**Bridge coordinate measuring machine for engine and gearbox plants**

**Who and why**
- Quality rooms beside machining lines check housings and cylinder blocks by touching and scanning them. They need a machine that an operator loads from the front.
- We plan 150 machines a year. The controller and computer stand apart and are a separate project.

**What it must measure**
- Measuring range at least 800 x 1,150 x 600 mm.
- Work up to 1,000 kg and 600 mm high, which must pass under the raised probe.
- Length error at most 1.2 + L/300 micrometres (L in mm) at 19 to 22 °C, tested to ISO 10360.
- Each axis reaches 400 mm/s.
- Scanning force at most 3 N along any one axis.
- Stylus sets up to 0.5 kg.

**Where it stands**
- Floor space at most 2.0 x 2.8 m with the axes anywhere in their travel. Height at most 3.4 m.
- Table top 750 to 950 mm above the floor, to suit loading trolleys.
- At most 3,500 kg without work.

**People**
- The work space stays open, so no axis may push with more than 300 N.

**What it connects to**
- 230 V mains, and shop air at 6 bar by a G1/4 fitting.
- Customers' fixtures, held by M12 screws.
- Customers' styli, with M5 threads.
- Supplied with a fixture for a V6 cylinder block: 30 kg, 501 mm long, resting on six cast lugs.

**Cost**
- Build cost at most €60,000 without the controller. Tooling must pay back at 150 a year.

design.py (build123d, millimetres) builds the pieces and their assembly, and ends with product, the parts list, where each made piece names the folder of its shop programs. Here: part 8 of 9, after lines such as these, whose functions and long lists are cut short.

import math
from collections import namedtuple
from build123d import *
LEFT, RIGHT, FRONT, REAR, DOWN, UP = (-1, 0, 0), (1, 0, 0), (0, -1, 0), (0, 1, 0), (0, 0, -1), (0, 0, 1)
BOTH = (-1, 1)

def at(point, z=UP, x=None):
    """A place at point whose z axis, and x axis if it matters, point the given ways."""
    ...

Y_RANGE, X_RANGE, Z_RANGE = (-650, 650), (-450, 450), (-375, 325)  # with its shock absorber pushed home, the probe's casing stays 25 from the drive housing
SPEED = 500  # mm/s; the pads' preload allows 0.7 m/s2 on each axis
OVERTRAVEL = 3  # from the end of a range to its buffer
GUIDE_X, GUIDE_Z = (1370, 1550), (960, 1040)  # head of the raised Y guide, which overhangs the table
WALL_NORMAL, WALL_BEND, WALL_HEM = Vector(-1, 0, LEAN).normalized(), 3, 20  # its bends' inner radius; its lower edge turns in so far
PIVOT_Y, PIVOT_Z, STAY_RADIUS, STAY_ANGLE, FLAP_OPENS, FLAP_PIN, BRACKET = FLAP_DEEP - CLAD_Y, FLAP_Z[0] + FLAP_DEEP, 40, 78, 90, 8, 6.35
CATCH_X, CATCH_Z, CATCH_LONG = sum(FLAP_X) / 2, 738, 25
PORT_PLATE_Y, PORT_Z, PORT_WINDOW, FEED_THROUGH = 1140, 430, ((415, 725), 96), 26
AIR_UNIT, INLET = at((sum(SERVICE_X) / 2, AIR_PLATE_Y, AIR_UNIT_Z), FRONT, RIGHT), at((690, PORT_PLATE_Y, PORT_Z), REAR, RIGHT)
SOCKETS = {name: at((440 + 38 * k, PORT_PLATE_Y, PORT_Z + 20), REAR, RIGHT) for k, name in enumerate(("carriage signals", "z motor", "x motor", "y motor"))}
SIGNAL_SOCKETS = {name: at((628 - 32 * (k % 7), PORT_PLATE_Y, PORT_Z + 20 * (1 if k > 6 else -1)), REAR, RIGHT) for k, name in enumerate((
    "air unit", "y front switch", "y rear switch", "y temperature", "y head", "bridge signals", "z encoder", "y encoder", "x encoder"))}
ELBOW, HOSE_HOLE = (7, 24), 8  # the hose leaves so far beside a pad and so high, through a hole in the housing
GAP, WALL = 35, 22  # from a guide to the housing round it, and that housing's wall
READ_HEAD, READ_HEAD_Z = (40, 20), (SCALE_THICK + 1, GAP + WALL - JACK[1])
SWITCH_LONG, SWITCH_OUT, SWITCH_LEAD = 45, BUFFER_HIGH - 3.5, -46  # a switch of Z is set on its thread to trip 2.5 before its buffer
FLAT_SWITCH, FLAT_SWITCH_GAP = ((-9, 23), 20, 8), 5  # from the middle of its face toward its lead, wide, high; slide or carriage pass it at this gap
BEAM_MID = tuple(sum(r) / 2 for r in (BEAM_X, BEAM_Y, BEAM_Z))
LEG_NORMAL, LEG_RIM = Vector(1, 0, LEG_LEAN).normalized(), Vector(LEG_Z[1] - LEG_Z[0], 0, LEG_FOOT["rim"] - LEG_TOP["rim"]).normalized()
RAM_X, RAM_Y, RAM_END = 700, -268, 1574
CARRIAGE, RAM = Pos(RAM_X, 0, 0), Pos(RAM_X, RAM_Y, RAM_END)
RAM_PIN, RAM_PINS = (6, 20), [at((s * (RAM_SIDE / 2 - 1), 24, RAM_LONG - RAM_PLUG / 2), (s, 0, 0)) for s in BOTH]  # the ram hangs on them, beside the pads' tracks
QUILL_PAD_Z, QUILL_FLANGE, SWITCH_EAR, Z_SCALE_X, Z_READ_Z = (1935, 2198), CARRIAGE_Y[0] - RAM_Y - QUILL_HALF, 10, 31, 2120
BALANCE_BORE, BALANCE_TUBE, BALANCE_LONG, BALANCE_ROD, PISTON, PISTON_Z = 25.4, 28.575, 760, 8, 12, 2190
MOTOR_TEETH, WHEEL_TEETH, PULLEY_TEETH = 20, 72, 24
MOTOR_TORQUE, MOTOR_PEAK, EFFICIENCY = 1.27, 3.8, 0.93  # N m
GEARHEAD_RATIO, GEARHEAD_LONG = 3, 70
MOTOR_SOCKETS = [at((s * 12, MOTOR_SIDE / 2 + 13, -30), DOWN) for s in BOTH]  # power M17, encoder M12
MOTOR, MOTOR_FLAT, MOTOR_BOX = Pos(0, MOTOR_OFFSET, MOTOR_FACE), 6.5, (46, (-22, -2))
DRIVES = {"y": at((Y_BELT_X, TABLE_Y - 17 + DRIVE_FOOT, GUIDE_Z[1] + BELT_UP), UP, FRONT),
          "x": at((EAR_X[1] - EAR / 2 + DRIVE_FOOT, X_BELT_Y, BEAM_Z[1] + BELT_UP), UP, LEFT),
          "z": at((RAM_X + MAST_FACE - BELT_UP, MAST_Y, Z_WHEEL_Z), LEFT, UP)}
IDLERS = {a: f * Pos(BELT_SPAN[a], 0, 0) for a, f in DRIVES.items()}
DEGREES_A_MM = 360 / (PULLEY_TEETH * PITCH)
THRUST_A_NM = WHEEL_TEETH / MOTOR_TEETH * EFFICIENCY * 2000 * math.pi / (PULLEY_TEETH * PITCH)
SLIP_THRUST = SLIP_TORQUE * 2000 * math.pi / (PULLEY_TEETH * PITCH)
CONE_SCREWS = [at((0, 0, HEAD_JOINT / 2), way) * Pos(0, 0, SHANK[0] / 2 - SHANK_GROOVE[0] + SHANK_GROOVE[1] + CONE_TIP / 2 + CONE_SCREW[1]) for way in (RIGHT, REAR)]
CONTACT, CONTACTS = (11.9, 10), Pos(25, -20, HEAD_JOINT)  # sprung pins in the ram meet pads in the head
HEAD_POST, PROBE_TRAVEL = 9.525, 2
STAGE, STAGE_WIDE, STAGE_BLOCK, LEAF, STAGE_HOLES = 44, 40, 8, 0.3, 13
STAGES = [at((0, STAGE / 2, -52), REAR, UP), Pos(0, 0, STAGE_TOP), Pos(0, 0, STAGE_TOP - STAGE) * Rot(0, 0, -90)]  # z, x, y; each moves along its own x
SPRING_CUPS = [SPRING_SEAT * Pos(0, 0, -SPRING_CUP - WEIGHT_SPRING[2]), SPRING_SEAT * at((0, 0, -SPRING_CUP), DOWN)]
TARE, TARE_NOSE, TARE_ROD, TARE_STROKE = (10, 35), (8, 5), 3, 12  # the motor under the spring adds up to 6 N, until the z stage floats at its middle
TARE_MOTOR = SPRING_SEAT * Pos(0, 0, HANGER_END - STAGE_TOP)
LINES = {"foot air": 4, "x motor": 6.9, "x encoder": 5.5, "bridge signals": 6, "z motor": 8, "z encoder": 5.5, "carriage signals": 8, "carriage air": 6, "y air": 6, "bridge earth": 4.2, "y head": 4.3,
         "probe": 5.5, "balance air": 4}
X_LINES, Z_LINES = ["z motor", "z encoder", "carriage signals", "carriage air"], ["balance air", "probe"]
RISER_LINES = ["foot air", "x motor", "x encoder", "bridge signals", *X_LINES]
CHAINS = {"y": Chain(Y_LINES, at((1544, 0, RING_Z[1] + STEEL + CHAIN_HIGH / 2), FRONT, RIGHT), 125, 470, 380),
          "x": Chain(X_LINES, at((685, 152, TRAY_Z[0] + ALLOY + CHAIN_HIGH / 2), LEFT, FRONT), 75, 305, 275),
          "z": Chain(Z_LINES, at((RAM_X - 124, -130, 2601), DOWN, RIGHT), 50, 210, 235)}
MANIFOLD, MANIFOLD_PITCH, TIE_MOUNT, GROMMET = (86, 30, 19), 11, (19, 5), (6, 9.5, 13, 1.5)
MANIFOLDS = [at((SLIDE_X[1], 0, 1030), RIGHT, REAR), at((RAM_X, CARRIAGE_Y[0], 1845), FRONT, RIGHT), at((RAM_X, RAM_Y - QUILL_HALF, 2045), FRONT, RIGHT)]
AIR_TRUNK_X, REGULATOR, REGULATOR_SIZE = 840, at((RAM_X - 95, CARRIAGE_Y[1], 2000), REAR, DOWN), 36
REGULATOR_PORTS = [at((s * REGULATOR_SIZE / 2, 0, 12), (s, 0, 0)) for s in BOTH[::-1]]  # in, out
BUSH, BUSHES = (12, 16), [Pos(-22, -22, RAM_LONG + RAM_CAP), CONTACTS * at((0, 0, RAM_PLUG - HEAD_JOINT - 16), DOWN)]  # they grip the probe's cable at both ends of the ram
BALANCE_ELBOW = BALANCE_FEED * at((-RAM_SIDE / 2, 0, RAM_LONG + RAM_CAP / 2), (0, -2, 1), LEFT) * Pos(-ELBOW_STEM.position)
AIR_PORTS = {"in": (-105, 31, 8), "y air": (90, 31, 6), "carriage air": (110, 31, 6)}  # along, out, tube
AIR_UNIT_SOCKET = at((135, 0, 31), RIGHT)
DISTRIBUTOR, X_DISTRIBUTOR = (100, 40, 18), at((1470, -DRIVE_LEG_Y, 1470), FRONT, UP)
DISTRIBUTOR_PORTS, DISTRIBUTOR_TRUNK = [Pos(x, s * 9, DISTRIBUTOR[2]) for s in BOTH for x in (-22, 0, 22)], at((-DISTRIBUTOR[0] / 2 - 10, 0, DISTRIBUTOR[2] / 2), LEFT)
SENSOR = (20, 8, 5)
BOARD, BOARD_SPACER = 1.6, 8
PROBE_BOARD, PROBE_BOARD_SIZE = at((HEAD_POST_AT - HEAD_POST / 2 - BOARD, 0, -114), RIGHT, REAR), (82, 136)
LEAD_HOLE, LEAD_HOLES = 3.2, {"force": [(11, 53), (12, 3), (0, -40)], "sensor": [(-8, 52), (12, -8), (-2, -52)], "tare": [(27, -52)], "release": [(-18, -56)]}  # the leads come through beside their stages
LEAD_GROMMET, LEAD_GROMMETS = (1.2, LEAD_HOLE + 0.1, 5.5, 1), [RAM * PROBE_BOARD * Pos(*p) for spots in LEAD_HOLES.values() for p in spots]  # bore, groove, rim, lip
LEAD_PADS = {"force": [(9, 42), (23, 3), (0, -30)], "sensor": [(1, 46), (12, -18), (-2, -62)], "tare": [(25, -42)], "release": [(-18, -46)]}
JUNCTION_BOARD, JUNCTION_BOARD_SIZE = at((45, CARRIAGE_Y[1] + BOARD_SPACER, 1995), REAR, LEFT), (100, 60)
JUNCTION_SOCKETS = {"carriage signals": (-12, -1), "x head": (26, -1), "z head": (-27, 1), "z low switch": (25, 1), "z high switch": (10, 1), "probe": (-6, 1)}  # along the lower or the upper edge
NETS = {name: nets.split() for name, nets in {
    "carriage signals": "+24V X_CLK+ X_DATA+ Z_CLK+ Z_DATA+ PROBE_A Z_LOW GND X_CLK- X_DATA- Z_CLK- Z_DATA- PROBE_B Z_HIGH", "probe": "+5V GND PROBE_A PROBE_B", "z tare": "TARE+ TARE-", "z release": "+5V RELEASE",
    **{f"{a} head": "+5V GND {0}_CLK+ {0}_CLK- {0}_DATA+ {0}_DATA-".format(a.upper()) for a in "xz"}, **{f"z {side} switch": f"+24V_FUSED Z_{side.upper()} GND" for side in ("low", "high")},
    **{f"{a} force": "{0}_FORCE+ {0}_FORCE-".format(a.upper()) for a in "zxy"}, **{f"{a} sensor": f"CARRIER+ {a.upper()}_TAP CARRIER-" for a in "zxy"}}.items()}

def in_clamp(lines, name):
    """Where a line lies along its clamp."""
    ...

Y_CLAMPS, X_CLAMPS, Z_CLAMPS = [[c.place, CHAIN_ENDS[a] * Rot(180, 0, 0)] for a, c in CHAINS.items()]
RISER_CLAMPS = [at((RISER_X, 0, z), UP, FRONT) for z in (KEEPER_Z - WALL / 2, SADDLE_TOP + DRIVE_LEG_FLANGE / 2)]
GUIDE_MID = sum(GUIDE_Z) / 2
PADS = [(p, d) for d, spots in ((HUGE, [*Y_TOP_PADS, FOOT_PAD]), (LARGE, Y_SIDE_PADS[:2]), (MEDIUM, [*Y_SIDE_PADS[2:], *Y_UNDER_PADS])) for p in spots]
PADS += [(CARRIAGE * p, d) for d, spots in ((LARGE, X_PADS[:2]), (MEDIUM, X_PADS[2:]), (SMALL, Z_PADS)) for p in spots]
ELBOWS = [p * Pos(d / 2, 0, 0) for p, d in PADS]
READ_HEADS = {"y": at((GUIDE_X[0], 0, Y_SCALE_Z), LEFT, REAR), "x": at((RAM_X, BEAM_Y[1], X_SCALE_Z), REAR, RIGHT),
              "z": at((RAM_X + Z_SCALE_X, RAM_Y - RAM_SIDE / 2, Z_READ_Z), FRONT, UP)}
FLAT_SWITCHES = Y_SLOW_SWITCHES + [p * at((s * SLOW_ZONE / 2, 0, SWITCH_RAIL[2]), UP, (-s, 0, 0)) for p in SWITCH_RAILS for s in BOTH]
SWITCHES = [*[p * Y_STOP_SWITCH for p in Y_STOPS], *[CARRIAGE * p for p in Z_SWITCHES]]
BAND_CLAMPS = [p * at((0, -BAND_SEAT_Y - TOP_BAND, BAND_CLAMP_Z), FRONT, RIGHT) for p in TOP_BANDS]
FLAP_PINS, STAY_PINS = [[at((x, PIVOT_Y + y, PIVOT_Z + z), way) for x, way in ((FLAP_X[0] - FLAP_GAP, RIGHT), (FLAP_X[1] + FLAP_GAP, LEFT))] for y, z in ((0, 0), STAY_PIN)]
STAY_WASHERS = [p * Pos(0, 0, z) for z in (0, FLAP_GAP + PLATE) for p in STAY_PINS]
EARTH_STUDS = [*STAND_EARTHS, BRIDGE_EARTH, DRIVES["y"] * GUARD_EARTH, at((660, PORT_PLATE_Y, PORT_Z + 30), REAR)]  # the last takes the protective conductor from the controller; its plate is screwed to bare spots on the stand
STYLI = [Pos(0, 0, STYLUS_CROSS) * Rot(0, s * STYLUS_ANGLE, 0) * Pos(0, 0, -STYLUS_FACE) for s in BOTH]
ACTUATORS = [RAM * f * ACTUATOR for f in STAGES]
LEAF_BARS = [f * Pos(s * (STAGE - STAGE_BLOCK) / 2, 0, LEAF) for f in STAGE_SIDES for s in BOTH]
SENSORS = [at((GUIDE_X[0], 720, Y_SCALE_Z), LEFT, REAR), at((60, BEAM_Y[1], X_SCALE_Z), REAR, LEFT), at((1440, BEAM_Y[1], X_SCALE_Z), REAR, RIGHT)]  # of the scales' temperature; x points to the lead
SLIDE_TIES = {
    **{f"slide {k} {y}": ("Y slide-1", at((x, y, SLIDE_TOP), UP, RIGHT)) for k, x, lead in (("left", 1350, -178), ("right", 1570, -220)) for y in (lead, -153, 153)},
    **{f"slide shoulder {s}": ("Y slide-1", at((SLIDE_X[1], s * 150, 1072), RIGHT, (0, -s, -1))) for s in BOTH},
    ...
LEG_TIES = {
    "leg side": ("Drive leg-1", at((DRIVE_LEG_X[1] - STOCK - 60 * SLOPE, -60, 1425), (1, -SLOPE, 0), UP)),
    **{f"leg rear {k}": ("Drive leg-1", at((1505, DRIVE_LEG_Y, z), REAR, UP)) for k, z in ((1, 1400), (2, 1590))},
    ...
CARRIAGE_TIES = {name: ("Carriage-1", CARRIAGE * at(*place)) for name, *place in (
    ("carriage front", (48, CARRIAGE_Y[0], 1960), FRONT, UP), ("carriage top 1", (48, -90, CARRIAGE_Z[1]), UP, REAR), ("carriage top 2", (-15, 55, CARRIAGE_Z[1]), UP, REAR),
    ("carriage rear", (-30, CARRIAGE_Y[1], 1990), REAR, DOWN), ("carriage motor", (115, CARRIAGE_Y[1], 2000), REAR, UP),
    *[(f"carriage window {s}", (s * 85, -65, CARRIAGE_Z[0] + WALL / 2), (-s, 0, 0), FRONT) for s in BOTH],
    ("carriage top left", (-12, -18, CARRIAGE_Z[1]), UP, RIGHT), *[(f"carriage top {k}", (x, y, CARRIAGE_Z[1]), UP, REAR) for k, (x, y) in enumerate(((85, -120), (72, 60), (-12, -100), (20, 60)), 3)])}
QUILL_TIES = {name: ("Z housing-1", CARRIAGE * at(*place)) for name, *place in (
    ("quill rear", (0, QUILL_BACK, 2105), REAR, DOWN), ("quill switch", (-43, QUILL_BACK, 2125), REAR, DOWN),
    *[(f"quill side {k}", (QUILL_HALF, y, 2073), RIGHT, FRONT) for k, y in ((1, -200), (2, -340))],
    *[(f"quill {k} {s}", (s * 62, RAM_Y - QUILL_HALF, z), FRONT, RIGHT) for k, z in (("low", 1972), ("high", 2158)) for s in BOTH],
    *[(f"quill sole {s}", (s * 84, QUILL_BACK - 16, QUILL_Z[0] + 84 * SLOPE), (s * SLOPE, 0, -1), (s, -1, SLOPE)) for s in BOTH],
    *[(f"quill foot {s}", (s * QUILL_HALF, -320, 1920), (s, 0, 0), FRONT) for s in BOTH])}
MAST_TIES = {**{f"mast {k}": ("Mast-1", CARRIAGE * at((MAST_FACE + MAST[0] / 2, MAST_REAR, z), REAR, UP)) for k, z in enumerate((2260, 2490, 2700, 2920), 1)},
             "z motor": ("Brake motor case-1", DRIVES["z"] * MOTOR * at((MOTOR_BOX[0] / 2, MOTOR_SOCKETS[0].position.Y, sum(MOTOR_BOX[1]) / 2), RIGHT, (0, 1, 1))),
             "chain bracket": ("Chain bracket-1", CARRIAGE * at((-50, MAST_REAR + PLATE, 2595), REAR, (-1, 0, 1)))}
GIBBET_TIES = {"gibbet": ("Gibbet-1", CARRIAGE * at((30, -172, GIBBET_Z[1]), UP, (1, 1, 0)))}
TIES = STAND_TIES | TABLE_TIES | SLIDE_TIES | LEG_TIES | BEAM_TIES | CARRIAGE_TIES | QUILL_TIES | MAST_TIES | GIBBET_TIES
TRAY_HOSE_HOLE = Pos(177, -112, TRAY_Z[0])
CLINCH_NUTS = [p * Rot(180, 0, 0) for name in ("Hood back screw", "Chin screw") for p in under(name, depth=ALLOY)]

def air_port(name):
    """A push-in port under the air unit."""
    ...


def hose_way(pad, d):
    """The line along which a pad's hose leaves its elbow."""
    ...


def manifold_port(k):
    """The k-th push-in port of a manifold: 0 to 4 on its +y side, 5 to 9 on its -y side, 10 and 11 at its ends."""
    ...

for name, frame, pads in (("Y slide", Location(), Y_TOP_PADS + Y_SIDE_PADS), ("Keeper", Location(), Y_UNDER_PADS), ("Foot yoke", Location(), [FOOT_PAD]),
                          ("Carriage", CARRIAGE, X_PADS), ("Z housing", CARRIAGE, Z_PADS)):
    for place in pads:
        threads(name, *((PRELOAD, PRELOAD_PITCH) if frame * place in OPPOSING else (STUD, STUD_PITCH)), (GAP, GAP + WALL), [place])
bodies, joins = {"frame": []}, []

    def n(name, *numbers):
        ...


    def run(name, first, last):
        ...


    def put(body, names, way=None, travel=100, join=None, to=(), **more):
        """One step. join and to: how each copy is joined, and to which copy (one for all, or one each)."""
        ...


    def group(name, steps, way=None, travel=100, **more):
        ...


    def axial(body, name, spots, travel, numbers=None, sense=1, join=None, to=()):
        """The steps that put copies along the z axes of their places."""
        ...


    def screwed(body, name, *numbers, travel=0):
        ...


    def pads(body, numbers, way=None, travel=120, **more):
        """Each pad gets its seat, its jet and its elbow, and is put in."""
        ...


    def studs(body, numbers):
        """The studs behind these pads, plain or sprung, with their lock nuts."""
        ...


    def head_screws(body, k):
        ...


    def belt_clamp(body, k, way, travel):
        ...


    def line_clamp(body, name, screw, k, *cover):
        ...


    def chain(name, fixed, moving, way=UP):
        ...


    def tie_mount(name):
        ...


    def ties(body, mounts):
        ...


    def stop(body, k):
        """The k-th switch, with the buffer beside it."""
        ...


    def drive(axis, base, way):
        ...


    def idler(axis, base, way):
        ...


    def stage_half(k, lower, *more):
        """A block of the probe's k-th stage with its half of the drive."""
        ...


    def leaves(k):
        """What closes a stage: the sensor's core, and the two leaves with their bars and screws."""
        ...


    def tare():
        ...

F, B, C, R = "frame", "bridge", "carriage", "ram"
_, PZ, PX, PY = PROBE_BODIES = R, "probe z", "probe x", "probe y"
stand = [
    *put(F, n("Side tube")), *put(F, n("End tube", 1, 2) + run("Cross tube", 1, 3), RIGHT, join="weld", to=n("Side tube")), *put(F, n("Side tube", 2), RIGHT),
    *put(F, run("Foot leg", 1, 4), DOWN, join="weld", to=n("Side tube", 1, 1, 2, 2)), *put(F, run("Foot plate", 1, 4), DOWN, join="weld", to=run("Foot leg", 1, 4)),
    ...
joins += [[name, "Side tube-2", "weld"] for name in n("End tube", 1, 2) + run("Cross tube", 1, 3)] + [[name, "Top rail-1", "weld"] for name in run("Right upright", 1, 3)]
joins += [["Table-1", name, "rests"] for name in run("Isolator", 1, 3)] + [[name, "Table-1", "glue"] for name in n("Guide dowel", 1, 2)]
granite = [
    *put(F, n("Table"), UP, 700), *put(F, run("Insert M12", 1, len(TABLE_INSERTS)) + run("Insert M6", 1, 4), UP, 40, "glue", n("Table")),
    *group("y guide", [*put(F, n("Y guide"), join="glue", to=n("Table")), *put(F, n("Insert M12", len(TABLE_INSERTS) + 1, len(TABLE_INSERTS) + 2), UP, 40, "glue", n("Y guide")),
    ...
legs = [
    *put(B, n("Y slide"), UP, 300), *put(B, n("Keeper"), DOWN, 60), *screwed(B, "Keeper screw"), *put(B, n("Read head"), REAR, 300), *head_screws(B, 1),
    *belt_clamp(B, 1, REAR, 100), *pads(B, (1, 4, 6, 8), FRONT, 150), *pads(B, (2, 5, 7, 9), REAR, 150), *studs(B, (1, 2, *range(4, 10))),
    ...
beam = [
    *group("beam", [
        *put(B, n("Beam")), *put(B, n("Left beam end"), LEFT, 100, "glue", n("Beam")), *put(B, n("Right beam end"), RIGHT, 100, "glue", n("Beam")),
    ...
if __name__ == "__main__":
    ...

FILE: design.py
    quill = [
        *group("z slide", [
            *put(C, n("Z housing")), *stop(C, 3),
            *group("ram", [
                *put(R, n("Ram")), *put(R, n("Ram plug"), DOWN, 50, "glue", n("Ram")), *put(R, n("Z scale"), FRONT, 30, "glue", n("Ram")), *put(R, n("Scale clamp", 5, 6), FRONT, 30, "glue", n("Ram")),
                *group("counterbalance", [
                    *put(R, n("Ram cap"), join="glue", to=n("Ram")), *put(R, n("Rod bush"), UP, 20, "glue", n("Ram cap")),
                    *put(R, n("Balance tube"), DOWN, 50, "glue", n("Ram cap")), *put(R, n("Elbow", len(PADS) + 1), LEFT, 15), *belt_clamp(R, 3, RIGHT, 40),
                    *group("piston", put(C, n("Balance rod")) + put(C, n("Piston nut"), DOWN, 30) + put(C, n("Piston"), DOWN, 30), DOWN, 1200)], UP, 800),
                *axial(R, "Ram pin", RAM_PINS, 30, join="glue", to=n("Ram cap"))], UP, 700),
            *put(C, n("Read head", 3), UP, 150), *head_screws(C, 3),
            *pads(C, range(19, 24), DOWN, 90),
            *[step for k in range(24, 29) for step in pads(C, [k], path=[[0, 0, 90], [round(150 * v) for v in Plane(PADS[k - 1][0]).z_dir]])], *studs(C, range(19, 29)),
            *group("z manifold", put(C, n("Manifold", 3)) + put(C, n("Plug 6", 2), RIGHT, 20, "press", n("Manifold", 3)), FRONT), *screwed(C, "Manifold screw", 5, 6), *ties(C, QUILL_TIES),
            *put(C, n("Mast bracket"), REAR), *screwed(C, "Mast bracket screw"), *put(R, n("Ram arm"), LEFT), *screwed(R, "Ram arm screw")], FRONT, 250),
        *screwed(C, "Z housing bolt"),
        *group("mast", [*put(C, n("Mast")), *drive("z", C, LEFT), *idler("z", C, LEFT), *put(C, n("Hood bar"), LEFT, 220), *put(C, n("Bar set screw"), REAR, 50),
                        *put(C, n("Chain bracket"), REAR, 150), *screwed(C, "Chain bracket screw"), *ties(C, MAST_TIES)], REAR, 350),
        *screwed(C, "Mast screw"), *put(C, n("Z belt"), in_place="wound"),
        *put(C, n("Rod clip"), UP, 70, "clamp", n("Balance rod")), *group("gibbet", put(C, n("Gibbet")) + stop(C, 4) + ties(C, GIBBET_TIES), UP), *screwed(C, "Gibbet screw"),
        *put(C, n("Rod seat"), UP, 30), *put(C, n("Rod washer"), UP, 30), *put(C, n("Rod nut"), UP, 30), *put(C, n("Rod nut", 2), UP, 30),
        *put(R, n("Cable bush"), UP, 25, "press", n("Ram cap")), *put(R, n("Cable bush", 2), DOWN, 50, "press", n("Ram plug")),
        *put(R, n("Ram contacts"), DOWN, 20, "glue", n("Ram plug")), *chain("Z chain", C, R, LEFT)]
    # The clamps close when the lines lie in chains and riser
    clamps = [
        *line_clamp(C, "Z line clamp", "Z line screw", 1), *line_clamp(R, "Z line clamp", "Z line screw", 2), *line_clamp(C, "X line clamp", "X line screw", 2), *line_clamp(B, "X line clamp", "X line screw", 1),
        *line_clamp(B, "Riser clamp", "Riser screw", 2, *put(B, n("Riser guard"), path=[[25, 0, 0], [0, 0, 50], [150, 0, 0]])), *line_clamp(B, "Riser clamp", "Riser screw", 1),
        *line_clamp(B, "Y line clamp", "Y line screw", 2), *line_clamp(F, "Y line clamp", "Y line screw", 1), *put(B, n("Chain wall"), path=[[0, 5, 40], [0, 100, 0]]), *screwed(B, "Chain wall screw")]
    probe = [
        *group("probe", [
            *put(PY, n("Stylus seat")), *put(PY, n("Magnet") + run("Seat ball", 1, 6), DOWN, 20, "glue", n("Stylus seat")), *group("y mover", stage_half(3, True), UP, 20), *screwed(PY, "Stage screw", 5, 10),
            *group("middle blocks", stage_half(3, False, *group("x mover", stage_half(2, True), UP, 20), *screwed(PX, "Stage screw", 4, 9)), REAR, 60), *leaves(3),
            *group("link", stage_half(2, False, *put(PZ, n("Stage link"), UP, 20), *screwed(PZ, "Stage screw", 3, 8)), LEFT, 60), *leaves(2),
            *group("z stage", stage_half(1, True, *group("z stator", stage_half(1, False), DOWN, 60), *leaves(1)), REAR), *screwed(PZ, "Stage screw", 2, 7),
            *put(R, n("Hanger"), REAR), *screwed(R, "Stage screw", 1, 6),
            *group("weight spring", put("tare", n("Spring cup"), join="glue", to=n("Tare motor rod")) + put(R, n("Weight spring"), UP, 10) + put(PZ, n("Spring cup", 2), UP, 10, "glue", n("Stage link")),
                   path=[[0, 0, -2.5], [0, 30, 0]]), *tare(),
            *group("flange", [*put(R, n("Head flange")), *put(R, n("Head shank"), UP, 20), *screwed(R, "Head screw"), *put(R, n("Head pin"), UP, 15, "press", n("Head flange")),
                              *put(R, n("Head contacts"), UP, 15, "glue", n("Head flange"))], UP), *screwed(R, "Hanger screw"),
            *put(R, n("Head post", 1, 2), LEFT, 40),
            *group("board and posts", [*put(R, n("Head post", 3)), *put(R, n("Head post", 4), REAR, 20), *put(R, n("Probe board"), LEFT, 30), *screwed(R, "Probe board screw"),
                                       *put(R, run("Lead grommet", 1, len(LEAD_GROMMETS)), LEFT, 10, "snap", n("Probe board"))], RIGHT, 40),
            *screwed(R, "Head post screw"), *put(R, n("Stop plate"), REAR),
            *put(R, n("Casing"), DOWN, 230), *screwed(R, "Casing screw"), *put(R, n("Head cap"), DOWN, 50), *screwed(R, "Head cap screw"), *put(R, n("Gaiter"), DOWN, 30, "glue", n("Head cap"))], DOWN, 40),
        *axial(R, "Cone screw", CONE_SCREWS, 35),
        *group("styli", [*put(PY, n("Stylus plate"), join="magnet", to=n("Magnet")), *put(PY, run("Seat roller", 1, 3), UP, 10, "glue", n("Stylus plate")),
                         *put(PY, run("Rack ball", 1, 3), DOWN, 10, "glue", n("Stylus plate")), *put(PY, n("Key pin"), UP, 10, "press", n("Stylus plate")), *put(PY, n("Stylus stud"), DOWN, 20),
                         *put(PY, n("Stylus block"), DOWN, 30), *put(PY, n("Stylus holder"), DOWN, 20), *axial(PY, "Stylus", STYLI, 30, sense=-1)], DOWN, 50)]

    def clinched(name, numbers):
        return put(C, n(name)) + axial(C, "Clinch nut", CLINCH_NUTS, 10, numbers, join="press", to=n(name))

    hood = [
        *group("left side", clinched("Left hood side", range(1, 7)), LEFT), *put(C, n("Hood bar", 2), RIGHT), *group("right side", clinched("Right hood side", range(7, 13)), RIGHT),
        *screwed(C, "Hood bar screw"), *screwed(C, "Hood side screw"), *group("chin", clinched("Chin", range(13, 17)), FRONT, 350), *screwed(C, "Chin screw"),
        *group("hood front", put(C, n("Hood front")) + put(C, n("Front tie") + n("Roof tab"), REAR, 80, "glue", n("Hood front")), FRONT, 150), *screwed(C, "Front tie screw"),
        *put(C, n("Hood back"), (0, 1, 1), 150), *screwed(C, "Hood back screw"), *screwed(C, "Roof tab screw"),
        *group("left shoulder", put(C, n("Left shoulder")) + put(C, n("Spacer", 1, 2), RIGHT, 50, "glue", n("Left shoulder")), LEFT, 60),
        *group("right shoulder", put(C, n("Right shoulder")) + put(C, n("Spacer", 3, 4), LEFT, 50, "glue", n("Right shoulder")), RIGHT, 60), *screwed(C, "Shoulder screw")]
    bridge_covers = [
        *group("leg shell", put(B, n("Leg outer shell")) + put(B, n("Leg post", 1, 2), LEG_NORMAL, 80, "glue", n("Leg outer shell")), LEFT, 150), *screwed(B, "Leg post screw", 1, 2, travel=250),
        *put(B, n("Leg inner shell"), RIGHT, 200), *screwed(B, "Inner shell screw"),
        *group("end cap", put(B, n("End cap")) + put(B, run("Cap post", 1, 4), RIGHT, 80, "glue", n("End cap")), LEFT), *screwed(B, "Cap post screw", travel=200),
        *put(F, n("Roll cover", 1, 2), UP), *screwed(F, "Roll cover screw"),
        *put(F, n("Band rail", 2), UP, 60), *screwed(F, "Band rail screw", 5, 6, 7, 8), *put(F, n("Top band"), LEFT, 400), *put(F, n("Band rail"), LEFT), *screwed(F, "Band rail screw", 1, 2, 3, 4),
        *axial(B, "Band clamp", BAND_CLAMPS, 30), *screwed(B, "Top band screw"),
        *group("shroud", put(B, n("Shroud")) + put(B, n("Shroud post", 1, 2), RIGHT, 200, "glue", n("Shroud")), LEFT, 200), *screwed(B, "Leg post screw", 3, 4, travel=250),
        # Both ends of a bellows hang on hook-and-loop tape, of which only the backs are glued
        *put(B, n("Bellows left") + n("Bellows right"), join="glue", to=n("End plate", 1, 2), in_place="opened"),
        *put(F, n("Top strip"), path=[[0, 0, 20], [150, 0, 0]]), *screwed(F, "Strip screw"), *put(B, run("Standoff", 1, 4), RIGHT, 30), *put(B, n("Front column"), FRONT, 300), *put(B, n("Rear column"), REAR, 300), *screwed(B, "Column screw")]
    joins += [["Bellows left-1", "Left shoulder-1", "glue"], ["Bellows right-1", "Right shoulder-1", "glue"]]
    cladding = [
        *put(F, n("Track band"), in_place="threaded"), *screwed(F, "Track band screw"),
        *put(F, n("Left panel"), LEFT), *screwed(F, "Left panel screw"), *screwed(F, "Left end screw"), *put(F, n("Outer panel"), RIGHT), *screwed(F, "Outer panel screw"),
        *group("front cover", [
            *put(F, n("Front cover")), *put(F, n("Flap bracket", 1, 2) + n("Catch angle") + n("Cover tab", 1, 2), REAR, 250, "weld", n("Front cover")),
            *group("flap", [*put("flap", n("Flap")), *put("flap", n("Flap cheek", 1, 2), REAR, join="weld", to=n("Flap")), *put("flap", n("Grip rail"), UP), *screwed("flap", "Grip screw")], FRONT),
            *axial(F, "Flap pin", FLAP_PINS, 30), *put(F, n("Friction washer", 1, 2), REAR, 60), *axial(F, "Friction washer", STAY_WASHERS, 30, (3, 4)),
            *axial(F, "Stay springs", STAY_PINS, 30), *axial(F, "Stay pin", STAY_PINS, 30), *put(F, n("Catch"), DOWN, 60), *screwed(F, "Catch screw")], FRONT, 250),
        *group("rear cover", put(F, n("Rear cover")) + put(F, n("Cover tab", 3, 4), FRONT, 150, "weld", n("Rear cover")), REAR, 250), *screwed(F, "Cover tab screw"),
        *[step for k, (name, way) in enumerate((("Front housing cap", FRONT), ("Rear housing cap", REAR)), 1)
          for step in group(name, put(F, n(name)) + put(F, n("Cap floor", k), DOWN, 50, "weld", n(name)) + put(F, n("Wall tab", k), -WALL_NORMAL, 50, "weld", n(name))
                            + put(F, n("Cap rim", k), UP, 50, "weld", n(name)), way, 400)],
        *screwed(F, "Cap screw"),
        *put(F, n("Inner wall"), LEFT), *screwed(F, "Wall screw"), *screwed(F, "Cover screw")]
    fixture = [
        *put(F, n("Base plate"), UP, 60), *screwed(F, "Base plate screw"),
        *group("fixture", [
            *put(F, n("Pallet"), join="rests", to=n("Base plate")), *put(F, run("Deck post", 1, 4) + n("Handle", 1, 2), UP), *screwed(F, "Pallet screw"),
            *group("deck", [*put(F, n("Deck")), *put(F, run("Support", 1, 8), UP), *screwed(F, "Deck screw", *range(5, 13)),
                            *put(F, run("Support head", 1, 8), UP, 40)], UP),
            *screwed(F, "Deck screw", 1, 2, 3, 4), *put(F, n("Cylinder block"), UP, 150)], FRONT, 900)]
    joins += [["Cylinder block-1", name, "rests"] for name in run("Support head", 1, 6)]

    # ---- Axes
    stroke = lambda measuring: [measuring[0] - OVERTRAVEL, measuring[1] + OVERTRAVEL]
    joints = [
        {"name": "y axis", "type": "slide", "on": F, "moves": B, "at": [sum(GUIDE_X) / 2, 0, GUIDE_MID], "axis": list(REAR), "range": stroke(Y_RANGE)},
        {"name": "x axis", "type": "slide", "on": B, "moves": C, "at": [RAM_X, *BEAM_MID[1:]], "axis": list(RIGHT), "range": stroke(X_RANGE)},
        {"name": "z axis", "type": "slide", "on": C, "moves": R, "at": [RAM_X, RAM_Y, sum(QUILL_PAD_Z) / 2], "axis": list(UP), "range": stroke(Z_RANGE),
         "after": {"y axis": -300}},
        {"name": "flap", "type": "hinge", "on": F, "moves": "flap", "at": [CATCH_X, PIVOT_Y, PIVOT_Z], "axis": list(RIGHT), "range": [0, FLAP_OPENS], "holds_by": ["Friction washer-3", "Flap cheek-1"]}]
    strikers = zip(n("Y slide", 1, 1) + n("Carriage", 1, 1) + n("Ram cap", 1, 1), run("Shock absorber", 1, 4) + n("Buffer", 1, 2))
    stops = [{"joint": joints[k // 2]["name"], "at": joints[k // 2]["range"][k % 2], "between": list(pair)} for k, pair in enumerate(strikers)]
    stops += [{"joint": "flap", "at": 0, "between": ["Flap-1", "Catch-1"]}, {"joint": "flap", "at": FLAP_OPENS, "between": ["Flap cheek-1", "Stay pin-1"]}]
    joints.append({"name": "tare", "type": "slide", "on": R, "moves": "tare", "at": list((RAM * TARE_MOTOR).position), "axis": list(UP), "range": [0, TARE_STROKE]})
    springs = [{"copy": "Weight spring-1", "from": ["tare", list((RAM * SPRING_CUPS[0]).position)], "to": [PZ, list((RAM * SPRING_CUPS[1]).position)]}]
    for k, (stage, fixed, moving) in enumerate(zip(STAGES, PROBE_BODIES, PROBE_BODIES[1:])):
        travel = [-PROBE_TRAVEL, PROBE_TRAVEL]
        joints.append({"name": moving, "type": "slide", "on": fixed, "moves": moving, "at": list((RAM * stage * Pos(0, 0, -STAGE / 2)).position), "axis": [round(v) for v in Plane(stage).x_dir],
                       "range": travel, "holds_by": "load"})  # the work pushes it aside; it has no slideway, but swings on two leaves, which centre it
        stops += [{"joint": moving, "at": end, "between": ["Stylus seat-1", "Head cap-1" if k else "Stop plate-1"]} for end in travel]
        for leaf in (2 * k, 2 * k + 1):
            tip, root = [[round(v, 3) for v in (RAM * p * Pos(0, 0, -LEAF / 2)).position] for p in LEAF_BARS[2 * leaf:2 * leaf + 2]]
            springs.append({"copy": f"Leaf-{leaf + 1}", "from": [fixed, root], "to": [moving, tip]})
    couples, drives = [], [{"joint": "tare", "by": n("Tare motor case") + n("Tare motor rod"), "rated": 20, "peak": 30, "speed": 1, "brake": False}]
    for k, (axis, base) in enumerate(zip("yxz", (F, B, C)), 1):
        frame, belt = Plane(DRIVES[axis]), f"{axis.upper()} belt-1"
        for rotor, place in (("countershaft", DRIVES[axis]), ("motor", DRIVES[axis] * MOTOR), ("idler", IDLERS[axis])):
            joints.append({"name": f"{axis} {rotor}", "type": "hinge", "on": base, "moves": f"{axis} {rotor}", "at": [round(v, 3) for v in place.position], "axis": [round(v) for v in frame.z_dir]})
        couples += [{"follows": f"{axis} countershaft", "drive": f"{axis} axis", "ratio": DEGREES_A_MM * round(sum(frame.x_dir)), "between": [f"Belt pulley-{k}", f"Belt clamp-{k}"], "belt": belt},
                    {"follows": f"{axis} idler", "drive": f"{axis} countershaft", "between": [f"Idler-{k}", f"Belt pulley-{k}"], "belt": belt},
                    {"follows": f"{axis} motor", "drive": f"{axis} countershaft", "ratio": WHEEL_TEETH / MOTOR_TEETH, "between": [f"Motor pulley-{k}", "Wheel-1" if axis == "z" else f"Clutch wheel-{k}"],
                     "belt": f"Reduction belt-{k}"}]
        drives.append({"joint": f"{axis} axis", "by": n("Brake motor case") + n("Brake motor shaft") if axis == "z" else n("Motor case", k) + n("Motor shaft", k),
                       "rated": int(MOTOR_TORQUE * THRUST_A_NM), "peak": int(MOTOR_PEAK * THRUST_A_NM if axis == "z" else SLIP_THRUST), "speed": SPEED, "brake": axis == "z"})

    # ---- Harnesses. A run lists its ends and holds in turn, and between them the points by which the fitter leads it, after its length where it may have no slack.
    Station, Length = namedtuple("Station", "kind name words start way"), namedtuple("Length", "long in_chain", defaults=[False])
    PLUG_LONG = {"M17": 52, "M12": 40, "M8": 30, "ring": 11}

    def xyz(vector):
        return [round(v, 2) + 0 for v in vector]

    def end(name, copy, by, place, **more):
        """It leaves along the z axis of its place."""
        out = Plane(place).z_dir
        return Station("ends", name, {"on": copy, "by": by, "at": xyz(place.position), "out": xyz(out), **more}, place.position + out * PLUG_LONG.get(by.split()[0], 0), out)

    def hold(name, point, along, **words):
        return Station("holds", name, {**words, "at": xyz(point), "along": xyz(along)}, Vector(point), Vector(along))

    def tie(name, d=4, aside=0):
        """d: of the bundle."""
        mount = TIES[name][1]
        return hold(f"{name} at {aside}" if aside else name, (mount * Pos(0, aside, TIE_MOUNT[1] + d / 2)).position, Plane(mount).x_dir, tie=tie_mount(name))

    def grooves(piece, spots, lines, line):
        """A line's two holds in a pair of clamps."""
        return [hold(f"{line} in {piece} {k}", (p * Pos(in_clamp(lines, line), 0, 0)).position, Plane(spots[0]).z_dir, by=f"{piece}-{2 * k}", after=f"{piece}-{2 * k}") for k, p in enumerate(spots, 1)]

    def chained(axis, line):
        c = CHAINS[axis]
        first, last = grooves(f"{axis.upper()} line clamp", {"y": Y_CLAMPS, "x": X_CLAMPS, "z": Z_CLAMPS}[axis], c.lines, line)
        return [first, Length(round(c.lower + c.upper + math.pi * c.radius), True), last]

    def straight(first, last):
        return [first, Length(round((last.start - first.start).length, 1)), last]

    def riser(line):
        """Through the slit beside the saddle."""
        return straight(*grooves("Riser clamp", RISER_CLAMPS, RISER_LINES, line))

    def free_length(first, points, last):
        """Along a smooth curve through the points, with more slack the more it is bent."""
        way = [first.start, *map(Vector, points), last.start]
        leaving = lambda s, toward: s.way if s.kind == "ends" or s.way.dot(toward - s.start) > 0 else -s.way
        headings = [leaving(first, way[1]), *[((b - a).normalized() + (c - b).normalized()).normalized() for a, b, c in zip(way, way[1:], way[2:])], -leaving(last, way[-2])]
        long = sum(Edge.make_bezier(a, a + u * (b - a).length / 3, b - v * (b - a).length / 3, b).length for a, b, u, v in zip(way, way[1:], headings, headings[1:]))
        return math.ceil(1.01 * long + min(long - (last.start - first.start).length, 12))

    def harness(name, after, cables, *runs, wires=()):
        """A run may begin with the name of its cover."""
        made = {"name": name, "after": after, "ends": {}, "holds": {}, "runs": [], "cables": cables, "wires": list(wires)}
        for way in runs:
            stations = [k for k, s in enumerate(way) if isinstance(s, Station)]
            for a, b in zip(stations, stations[1:]):
                first, *points, last = way[a:b + 1]
                made[first.kind][first.name], made[last.kind][last.name] = first.words, last.words
                long, in_chain = points.pop(0) if points and isinstance(points[0], Length) else Length(free_length(first, points, last))
                made["runs"].append({"via": [first.name, long, *map(xyz, points), last.name], **({"chain": True} if in_chain else {"cover": way[0]} if stations[0] else {})})
        return made

    def hose(d, first, last):
        return {"kind": f"PU hose {d}x{d - 2 + 0.5 * (d == 4):g}", "d": d, "from": first.name, "to": last.name}

    COLOURS = "brown white blue black grey pink violet orange red green yellow".split()

    def cable(kind, d, first, last, nets, amps, taken=0):
        """Its cores join the pins in turn, after those that are taken at its first end. They carry a board's nets, or are named after what the cable serves."""
        names = nets if nets in NETS.values() else [net if net == "PE" else f"{last.name} {net}" for net in nets.split()]
        return {"kind": kind, "d": d, "from": first.name, "to": last.name, "cores": [
            [net, str(k + taken), str(k), "green-yellow" if net == "PE" else COLOURS[(k - 1) % len(COLOURS)], amps] for k, net in enumerate(names, 1)]}

    def elbow(k):
        """Its hose is pushed in before the pad goes into its housing."""
        return end(f"elbow {k}", f"Elbow-{k}", "fitting", [*ELBOWS, RAM * BALANCE_ELBOW][k - 1] * Pos(ELBOW[0], 0, ELBOW[1]), after=f"Elbow-{k}")

    def from_pad(k):
        """Straight out through the housing's wall, or into its window."""
        return [elbow(k), (hose_way(*PADS[k - 1]) * Pos(0, 0, GAP if k in (12, 13) else GAP + WALL + 1)).position]

    def outlet(manifold, k):
        return end(f"manifold {manifold} port {k}", f"Manifold-{manifold}", "fitting", MANIFOLDS[manifold - 1] * manifold_port(k), after=f"Manifold-{manifold}")

    def on_carriage(*points):
        return [Vector(p) + CARRIAGE.position for p in points]

    def pad_hose(k, after, *way):
        return harness(f"Pad hose {k}", after, [hose(4, way[-1], elbow(k))], [*from_pad(k), *way])

    # Air
    harnesses, slide_done, legs_done, beam_done, quill_done, mast_done = [], *[tie_mount(list(t)[-1]) for t in (SLIDE_TIES, LEG_TIES, CARRIAGE_TIES, QUILL_TIES)], "Z chain-1"

    for k, s in enumerate(BOTH):
        harnesses += [
            pad_hose(1 + k, slide_done, (1585, s * 186, 1110), tie(f"slide shoulder {s}"), (1616, s * 100, 1060), (1616, s * 40, 1074), outlet(1, 2 + s)),
            pad_hose(4 + k, slide_done, (1296, s * 155, 1030), (1305, s * 153, 1092), tie(f"slide left {s * 153}"), tie(f"slide right {s * 153}"), (1616, s * 100, 1092), outlet(1, 2 + 2 * s)),
            pad_hose(6 + k, slide_done, (1622, s * 142, 998), tie(f"slide side {s}"), (1614, s * 42, 985), outlet(1, 7 + 2 * s)),
            pad_hose(8 + k, slide_done, (1520, s * 163, 886), tie(f"keeper {s}"), (1597, s * 200, 890), (1616, s * 200, 922), tie(f"slide flank {s}"), (1616, s * 40, 975), outlet(1, 7 + s)),
            pad_hose(12 + k, beam_done, *on_carriage((s * 76, -5, 1730)), tie(f"carriage window {s}"), *on_carriage((s * 35, -152, 1765)), outlet(2, 7 + s)),
            pad_hose(14 + k, beam_done, *on_carriage((s * 68, -166, 1808), (s * 40, -162, 1792)), outlet(2, 7 + 2 * s)),
            pad_hose(20 + k, quill_done, *on_carriage((s * 118, -295, 1962), (s * 104, -368, 1968)), tie(f"quill low {s}"), *on_carriage((s * 30, -377, 1990)), outlet(3, 7 + 2 * s)),
            pad_hose(22 + k, quill_done, *on_carriage((s * 34, -157, 1950), (s * 48, -160, 1904)), tie(f"quill sole {s}"), *on_carriage((s * 108, -240, 1902)), tie(f"quill foot {s}"),
                     *on_carriage((s * 85, -380, 1930), (s * 25, -380, 1965)), outlet(3, 7 + s)),
            pad_hose(25 + k, quill_done, *on_carriage((s * 118, -295, 2168), (s * 104, -368, 2162)), tie(f"quill high {s}"), *on_carriage((s * 25, -378, 2135)), outlet(3, 2 * k))]
    over_the_top = lambda d, aside: [tie("carriage front", d, aside), *on_carriage((48 - aside, -153, 2055)), tie("carriage top 1", d, aside), tie("carriage top 2", d, aside), *on_carriage((-25 - aside, 125, 2057)), tie("carriage rear", d, aside)]
    trunk, round_quill = over_the_top(9, 4), [tie("quill rear", 6), *on_carriage((30, -163, 2075), (90, -163, 2073)), tie("quill side 1", 6), tie("quill side 2", 6)]
    fork, quill_fork = hold("fork", *on_carriage((46, -157, 1915)), UP), hold("fork", *on_carriage((0, -158, 2135)), DOWN)
    regulator = [end(f"regulator {name}", "Regulator-1", "fitting", REGULATOR * p) for name, p in zip(("in", "out"), REGULATOR_PORTS)]
    harnesses += [
        harness("Pad hose 3", legs_done, [hose(4, outlet(1, 7), elbow(3))],
                [elbow(3), Length(96), (146, -52, 827), (158, -47, 845), (159, -45, 866), tie("foot"), tie("rib 2"), tie("rib 1"), (177, -108, 1660), TRAY_HOSE_HOLE.position, (205, -132, 1708), *[tie(f"tray {k}", aside=6) for k in (4, 3, 2, 1)],
                 (1480, -168, 1690), tie("leg front 2"), tie("leg front 1"), (1560, -135, 1300), *riser("foot air")[::-1], (1598, -22, 875), (1617, -10, 905), outlet(1, 7)]),
        pad_hose(18, beam_done, *on_carriage((-8, -160, 1915)), outlet(2, 0)), pad_hose(19, quill_done, *on_carriage((0, -383, 1980)), outlet(3, 7)),
        pad_hose(24, quill_done, *on_carriage((-4, -382, 2150)), outlet(3, 1)),
        harness("Carriage hoses", beam_done, [*[hose(4, outlet(2, port), elbow(k)) for port, k in ((1, 10), (2, 11), (3, 16), (4, 17))], hose(4, outlet(2, 7), regulator[0])],
                *[[outlet(2, port), fork] for port in range(1, 5)], [outlet(2, 7), *on_carriage((25, -178, 1800), (52, -175, 1850)), fork], ["ties", fork, *trunk],
                *[[*from_pad(k), *on_carriage(bend), *held, trunk[2]] for k, bend, *held in ((10, (-56, -18, 2069), tie("carriage top left"), *on_carriage((32, -32, 2065))), (11, (62, -34, 2074)))],
                *[[*from_pad(k), *on_carriage((s * 62, 137, 1925)), trunk[-1]] for k, s in ((16, -1), (17, 1))], [trunk[-1], *on_carriage((-60, 135, 1945)), regulator[0]]),
        harness("Rear Z hoses", quill_done, [hose(4, outlet(3, 3 + k), elbow(27 + k)) for k in (0, 1)], [quill_fork, *round_quill],
                *[way for k, s in enumerate(BOTH) for way in ([*from_pad(27 + k), *on_carriage((s * 15, -153, 2160)), quill_fork], [round_quill[-1], *on_carriage((80, -380, 2090), (35, -378, 2098)), outlet(3, 3 + k)])]),
        harness("Z air", "Z housing bolt-1", [hose(6, outlet(2, 10), outlet(3, 10))],
                [outlet(2, 10), *on_carriage((-100, -215, 1865)), tie("quill foot -1", 6, 6), *on_carriage((-100, -380, 1975), (-75, -378, 2040)), outlet(3, 10)]),
        harness("Balance air", mast_done, [hose(4, regulator[1], elbow(len(PADS) + 1))],
                [regulator[1], *on_carriage((-78, 105, 2125)), tie("z motor"), *on_carriage((12, -20, 2192)), tie("mast 1", aside=4), tie("mast 2", aside=4), tie("chain bracket", aside=4),
                 *on_carriage((-108, -90, 2655)), *chained("z", "balance air"), *on_carriage((-120, -262, 2662), (-108, -308, 2656), (-72, -320, 2644)), elbow(len(PADS) + 1)])]

    def to_bridge(line):
        """From the trough through the Y chain, and up through the slide."""
        *through, last = chained("y", line)
        return [*through, last, (last.start.X, -20, 620), *riser(line)]

    def to_carriage(line):
        """From the top of the slide up the drive leg, along the tray, and through the X chain."""
        d, aside = LINES[line], round(in_clamp(X_LINES, line) * 5 / 6)
        return [(1568, 115, 1300), tie("leg rear 1", d, aside), tie("leg rear 2", d, aside), (1478, 152, 1688), tie("tray rear 1", d, aside), tie("tray rear 2", d, aside), *chained("x", line)]

    unit = {name: end(f"unit {name}", "Air unit-1", "fitting", AIR_UNIT * air_port(name)) for name in AIR_PORTS}
    inlet, plate, trough = end("inlet", "Air inlet-1", "fitting", INLET * at((0, 0, -FEED_THROUGH), DOWN)), tie("air plate", 16), tie("trough air", 10)
    fork, trunk = hold("fork", (690, -990, 530), (1, 0, -1)), [tie(f"trunk {k}", 16, 6) for k in range(1, 5)]
    harnesses.append(harness(
        "Air supply", "X belt-1",
        [hose(8, inlet, unit["in"]), hose(6, unit["y air"], outlet(1, 10)), hose(6, unit["carriage air"], outlet(2, 11))],
        *[[port, fork] for port in unit.values()], ["ties", fork, plate, (775, -995, 390), (832, -985, 330), *trunk], [trunk[3], (800, 800, 380), inlet],
        ["ties", trunk[3], (900, 800, 330), tie("rear air", 10), (1440, 800, 335), trough],
        [trough, (1520, 470, 348), (1582, 330, 350), *chained("y", "y air"), (1590, -30, 610), (1622, -65, 700), tie("arm", 6), (1620, -98, 985), outlet(1, 10)],
        [trough, *to_bridge("carriage air"), *to_carriage("carriage air"), *on_carriage((10, 160, 1890), (-22, 135, 1950)), *over_the_top(6, -5)[::-1], *on_carriage((72, -157, 1868)), outlet(2, 11)]))

    # Cables
    def feed(name):
        """The inner end of a feed-through in the port plate."""
        piece, spots, size = ("Socket", SOCKETS, "M17 17" if name == "carriage signals" else "M17 7") if name in SOCKETS else ("Signal socket", SIGNAL_SOCKETS, "M12 12" if name == "bridge signals" else "M12 8")
        return end(f"{name} socket", f"{piece}-{list(spots).index(name) + 1}", size, spots[name] * at((0, 0, -FEED_THROUGH), DOWN), keyed="marked")

    def motor_plugs(axis, case, gearhead=GEARHEAD_LONG):
        return [end(f"{axis} {name}", case, by, DRIVES[axis] * MOTOR * p * Pos(0, 0, gearhead)) for name, by, p in zip(("motor", "encoder"), ("M17 7", "M12 8"), MOTOR_SOCKETS)]

    def switch_lead(name, k):
        return end(name, f"Limit switch-{k}", "lead", SWITCHES[k - 1] * at((0, 0, SWITCH_LEAD), DOWN), pitch=1.2)

    def flat_lead(name, k):
        return end(name, f"Flat switch-{k}", "lead", FLAT_SWITCHES[k - 1] * at((FLAT_SWITCH[0][1], 0, FLAT_SWITCH[2] / 2), RIGHT, REAR), pitch=1.2)

    def sensor_lead(name, k):
        return end(name, f"Temperature sensor-{k}", "lead", SENSORS[k - 1] * at((SENSOR[0] / 2, 0, SENSOR[2] / 2), RIGHT, REAR), pitch=1.2)

    def head_lead(axis, sense):
        place = READ_HEADS[axis] * at((sense * READ_HEAD[0] / 2, 0, sum(READ_HEAD_Z) / 2), (sense, 0, 0), REAR)
        return end(f"{axis} head", f"Read head-{'yxz'.index(axis) + 1}", "lead", place, pitch=1.2)

    def on_board(name, board, ref, place, **more):
        """place: where its wires leave."""
        return Station("ends", name, {"board": f"{board}-1", "ref": ref, **more}, place.position, Plane(place).z_dir)

    def junction(name):
        x, way = JUNCTION_SOCKETS[name]
        place = CARRIAGE * JUNCTION_BOARD * at((x, way * (JUNCTION_BOARD_SIZE[1] / 2 + (8 if name == "carriage signals" else 3)), BOARD + 3), (0, way, 0))
        return on_board(name if name == "carriage signals" else f"{name} plug", "Junction board", f"J{list(JUNCTION_SOCKETS).index(name) + 1}", place, keyed="marked")

    POWER, ENCODER, HEAD_CORES, SWITCH_CORES, SENSOR_CORES = "U V W PE", "+5V 0V CLK+ CLK- DATA+ DATA- T+ T-", "+5V 0V CLK+ CLK- DATA+ DATA-", "+24V OUT 0V", "I+ U+ I-"
    (y_motor, y_encoder), (x_motor, x_encoder), (z_motor, z_encoder) = motor_plugs("y", "Motor case-1"), motor_plugs("x", "Motor case-2"), motor_plugs("z", "Brake motor case-1", 0)
    y_head, carriage_signals = head_lead("y", -1), junction("carriage signals")
    y_front, y_rear, y_sensor = switch_lead("y front switch", 1), switch_lead("y rear switch", 2), sensor_lead("y temperature", 1)
    y_front_slow, y_rear_slow = flat_lead("y front slow switch", 1), flat_lead("y rear slow switch", 2)
    air_unit, bridge_signals = end("air unit", "Air unit-1", "M12 4", AIR_UNIT * AIR_UNIT_SOCKET), end("bridge signals", "Distributor-1", "M12 12", X_DISTRIBUTOR * DISTRIBUTOR_TRUNK)
    earths = [end(f"{name} earth", f"Earth stud-{k}", "ring M5", at((p * Pos(0, 0, 4)).position, way)) for k, (name, p, way) in enumerate(zip(
        ("left stand", "right stand", "bridge", "guard"), EARTH_STUDS, (RIGHT, RIGHT, DOWN, DOWN)), 1)]
    served = [*[(plug, "4x0.75 screened servo chain cable", LINES["x motor"], POWER, 2.8) for plug in (y_motor, x_motor)], (z_motor, "6x0.75 screened servo chain cable", LINES["z motor"], POWER + " BRAKE+ BRAKE-", 2.8),
              *[(plug, "8x0.14 screened chain cable", LINES["x encoder"], ENCODER, 0.1) for plug in (y_encoder, x_encoder, z_encoder)], (y_head, "6x0.08 screened chain cable", LINES["y head"], HEAD_CORES, 0.1),
              (bridge_signals, "12x0.14 screened chain cable", LINES["bridge signals"], "+24V 0V LEFT LEFT_SLOW RIGHT RIGHT_SLOW I1+ U1+ I1- I2+ U2+ I2-", 0.1),
              (carriage_signals, "14x0.25 screened chain cable", LINES["carriage signals"], NETS["carriage signals"], 0.2),
              *[(lead, "3x0.14 cable", 3.5, SWITCH_CORES, 0.02) for lead in (y_front, y_rear)], (y_sensor, "3x0.14 cable", 3.5, SENSOR_CORES, 0.001), (air_unit, "4x0.25 cable", 4.4, "+24V VALVE 0V PRESSURE", 0.2)]
    ports, rear, trough, trunk = tie("port plate", 26), [tie(f"rear {k}", 24) for k in range(1, 5)], tie("trough", 22), [tie(f"trunk {k}", 6, -8) for k in (4, 3, 2, 1)]
    fork, upright, table = hold("fork", (716, 998, 333), (3, -1, 0)), tie("upright 2", 12), tie("table 1", 6)
    harnesses.append(harness(
        "Cables", mast_done, [cable(kind, d, feed(last.name), last, nets, amps) for last, kind, d, nets, amps in served]
        + [cable("3x0.14 cable", 3.5, feed(limit.name), slow, SWITCH_CORES, 0.02, 3) for limit, slow in ((y_front, y_front_slow), (y_rear, y_rear_slow))],
        *[[feed(last.name), *[(612, 1022, 378)] * (last is y_front), fork] for last, *_ in served], ["ties", fork, ports, *rear, (1500, 850, 335), (1548, 640, 330), trough],
        [rear[1], earths[0]], [rear[3], earths[1]], [rear[3], (1580, 905, 375), tie("upright 1", 12), upright], [upright, y_motor], [upright, y_encoder], [upright, (1590, 1030, 930), earths[3]],
        [ports, (850, 900, 325), *trunk], [trunk[-1], (852, -990, 400), (835, -996, 650), air_unit], [trunk[-1], (890, -950, 322), tie("front"), (1262, -945, 400), tie("table -1"), (1266, -950, 880), (1240, -888, 950), y_front],
        [rear[2], (1264, 942, 385), table], [table, (1266, 950, 880), (1243, 896, 968), y_rear], [table, (1335, 958, 875), tie("guide"), y_sensor],
        [tie("front"), (1320, -925, 318), tie("slow -1"), (1445, -790, 400), (1467, -690, 570), tie("table side -1"), y_front_slow],
        [rear[3], tie("slow 1"), (1445, 790, 400), (1467, 690, 570), tie("table side 1"), y_rear_slow],
        [trough, Length(400), (1562, 200, 328), *chained("y", "bridge earth"), (1590, 0, 640), earths[2]],
        [trough, (1556, 200, 340), *chained("y", "y head"), (1566, -30, 630), (1600, -200, 830), tie("slide wall right"), (1614, -220, 1088), tie("slide right -220"), (1480, -215, 1104), tie("slide left -178"), (1302, -178, 1092),
         tie("slide wall left"), tie("slide hem"), Length(155), (1314, -114, 885), (1338, -82, 886), y_head],
        *[[trough, *to_bridge(plug.name), tie("leg side", 7, aside), tie("end plate", 7, aside), plug] for plug, aside in ((x_motor, 5), (x_encoder, -5))],
        [trough, *to_bridge("bridge signals"), (1580, -20, 1250), (1570, -85, 1292), (1530, -152, 1300), bridge_signals],
        *[[trough, *to_bridge(plug.name), *to_carriage(plug.name), *on_carriage((75, 148, 1885)), tie("carriage motor", 8, aside), *on_carriage((112, 105, 2095)), plug] for plug, aside in ((z_motor, 5), (z_encoder, -5))],
        [trough, *to_bridge("carriage signals"), *to_carriage("carriage signals"), *on_carriage((30, 152, 1880)), carriage_signals],
        wires=[["PE", f"{first.name}.1", f"{last.name}.1", f"{size} mm2 green-yellow"] for first, last, size in zip(earths, earths[2:], (4, 1.5))]))

    leads = [lead for k, side in enumerate(("left", "right"), 1) for lead in (
        (flat_lead(f"x {side} switch", 2 * k + 1), SWITCH_CORES), (flat_lead(f"x {side} slow switch", 2 * k + 2), SWITCH_CORES), (sensor_lead(f"x {side} temperature", k + 1), SENSOR_CORES))]
    plugs = [end(f"distributor {k}", "Distributor-1", "M8 3", X_DISTRIBUTOR * p, keyed="marked") for k, p in enumerate(DISTRIBUTOR_PORTS, 1)]
    fork, top = hold("fork", (1470, -180, 1562), (0, 2, 3)), tie("leg front 3", 10)
    tray, rails = [tie(f"tray {k}", 6, -4) for k in range(1, 6)], [tie(f"rail {k}", 6) for k in (1, 2)]
    harnesses.append(harness(
        "Bridge sensors", "X belt-1", [cable("3x0.14 cable", 3.5, plug, last, nets, 0.02) for plug, (last, nets) in zip(plugs, leads)],
        *[[plug, Length(round(fork.start.Z - plug.start.Z) + 22), (plug.start.X, -200, plug.start.Z + 22), fork] for plug in plugs], [fork, top],
        [top, (1462, -140, 1705), (1445, -60, 1725), (1460, 78, 1738), (1475, 75, 1800), leads[5][0]],
        [top, (1455, -160, 1700), *tray, (45, -145, 1708), (31, -60, 1725), (31, 78, 1738), (28, 75, 1800), leads[2][0]],
        [tray[3], (225, -140, 1699), (203, -70, 1698), rails[0]], [tray[0], (1270, -155, 1698), (1208, -80, 1698), rails[1]],
        *[[rail, (rail.start.X + s * 12, 48, 1701), (rail.start.X + s * 48, 80, 1714), leads[k][0]]
          for rail, s, k in ((rails[0], -1, 0), (rails[0], 1, 1), (rails[1], 1, 3), (rails[1], -1, 4))]))

    def to_junction(kind, d, amps, first, *way, after=mast_done):
        plug = junction(first.name)
        return harness(f"{first.name.capitalize()} cable", after, [cable(kind, d, plug, first, NETS[first.name], amps)], [first, *way, plug])

    head_cable, switch_cable = ("6x0.14 screened cable", LINES["y head"], 0.1), ("3x0.14 cable", 3.5, 0.02)
    probe_plug = on_board("probe", "Probe board", "J1", RAM * PROBE_BOARD * at((0, PROBE_BOARD_SIZE[1] / 2 + 2, BOARD + 3), REAR))
    ram_contacts, head_contacts = [end(name, copy, "lead", RAM * CONTACTS * at((0, 0, s * CONTACT[1]), (0, 0, s)), pitch=1.2, mates=other)
                                   for name, copy, s, other in (("probe", "Ram contacts-1", 1, "Head leads.pads"), ("pads", "Head contacts-1", -1, "Probe cable.probe"))]
    harnesses.append(harness("Head leads", "Head post screw-1", [], [head_contacts, probe_plug],
                             wires=[[net, f"pads.{pin}", f"probe.{pin}", f"AWG28 {COLOURS[pin]} PTFE", 0.45] for pin, net in enumerate(NETS["probe"], 1)]))
    bushes = [hold(f"bush {k}", (RAM * p * Pos(0, 0, -BUSH[1] / 2)).position, UP, by=f"Cable bush-{k}") for k, p in enumerate(BUSHES, 1)]
    harnesses += [
        to_junction(*head_cable, head_lead("x", 1), *on_carriage((52, 80, 1848), (38, 92, 1895), (22, 122, 1925))),
        to_junction(*head_cable, head_lead("z", -1), *on_carriage((50, -326, 2068), (66, -300, 2058), (100, -262, 2060)), tie("quill side 1", 4, -6), *on_carriage((100, -160, 2066)),
                    tie("carriage top 3"), tie("carriage top 4"), *on_carriage((72, 120, 2062)), after="Z housing bolt-1"),
        to_junction(*switch_cable, switch_lead("z low switch", 3), tie("quill switch"), *on_carriage((-34, -150, 2075)), tie("carriage top 5"), *on_carriage((4, 0, 2086)), tie("carriage top 6"),
                    *on_carriage((20, 120, 2062)), after="Z housing bolt-1"),
        to_junction(*switch_cable, switch_lead("z high switch", 4), *on_carriage((7, -213, 3021)), tie("gibbet"), *on_carriage((50, -125, 3001), (48, -55, 2985)), tie("mast 4"), tie("mast 3"),
                    *on_carriage((33, -35, 2590)), *[tie(f"mast {k}", aside=-6) for k in (2, 1)], *on_carriage((34, -10, 2200), (35, 100, 2165))),
        to_junction("4x0.22 screened chain cable", LINES["probe"], 0.45, *straight(ram_contacts, bushes[1]), (RAM * BUSHES[0] * Pos(0, 0, -BALANCE_LONG - 50)).position, bushes[0],
                    Length(198), *on_carriage((-45, -302, 2658), (-98, -300, 2662), (-128, -258, 2660)), *chained("z", "probe")[::-1], *on_carriage((-112, -88, 2665)),
                    *[tie(name, 5.5, -1) for name in ("chain bracket", "mast 2", "mast 1")], *on_carriage((32, -5, 2205), (48, 105, 2172)))]

    # The leads of the probe's coils leave between pot and carrier, are gripped where they pass the board, and turn back into their pads
    def probe_leads(k, kind, copy, place, amps, *points):
        axis, number = "zxy"[k - 1], k + [name for name, spots in LEAD_HOLES.items() for _ in spots].index(kind)
        nets, lead = NETS[f"{axis} {kind}"], end("coil", copy, "lead", place, pitch=0.7, row=xyz(Plane(place).x_dir))
        board = on_board("pads", "Probe board", f"J{number + 1}", RAM * PROBE_BOARD * Pos(*LEAD_PADS[kind][k - 1], BOARD), out=list(RIGHT))
        relief = hold("relief", (LEAD_GROMMETS[number - 1] * Pos(0, 0, BOARD / 2)).position, RIGHT, by=f"Lead grommet-{number}")
        return harness(f"{axis.upper()} {kind} leads", "Head post screw-1", [], [lead, *points, relief, Length(24), *[s.start + Vector(RIGHT) * 6 for s in (relief, board)], board],
                       wires=[[net, f"coil.{pin}", f"pads.{pin}", f"AWG{32 if amps < 0.2 else 30} {COLOURS[pin]} PTFE", amps] for pin, net in enumerate(nets, 1)])

    def coil_leads(k, kind, amps, place, *points):
        return probe_leads(k, kind, f"{kind.capitalize()} coil-{k}", ACTUATORS[k - 1] * place, amps, *[(ACTUATORS[k - 1] * Pos(p)).position for p in points])
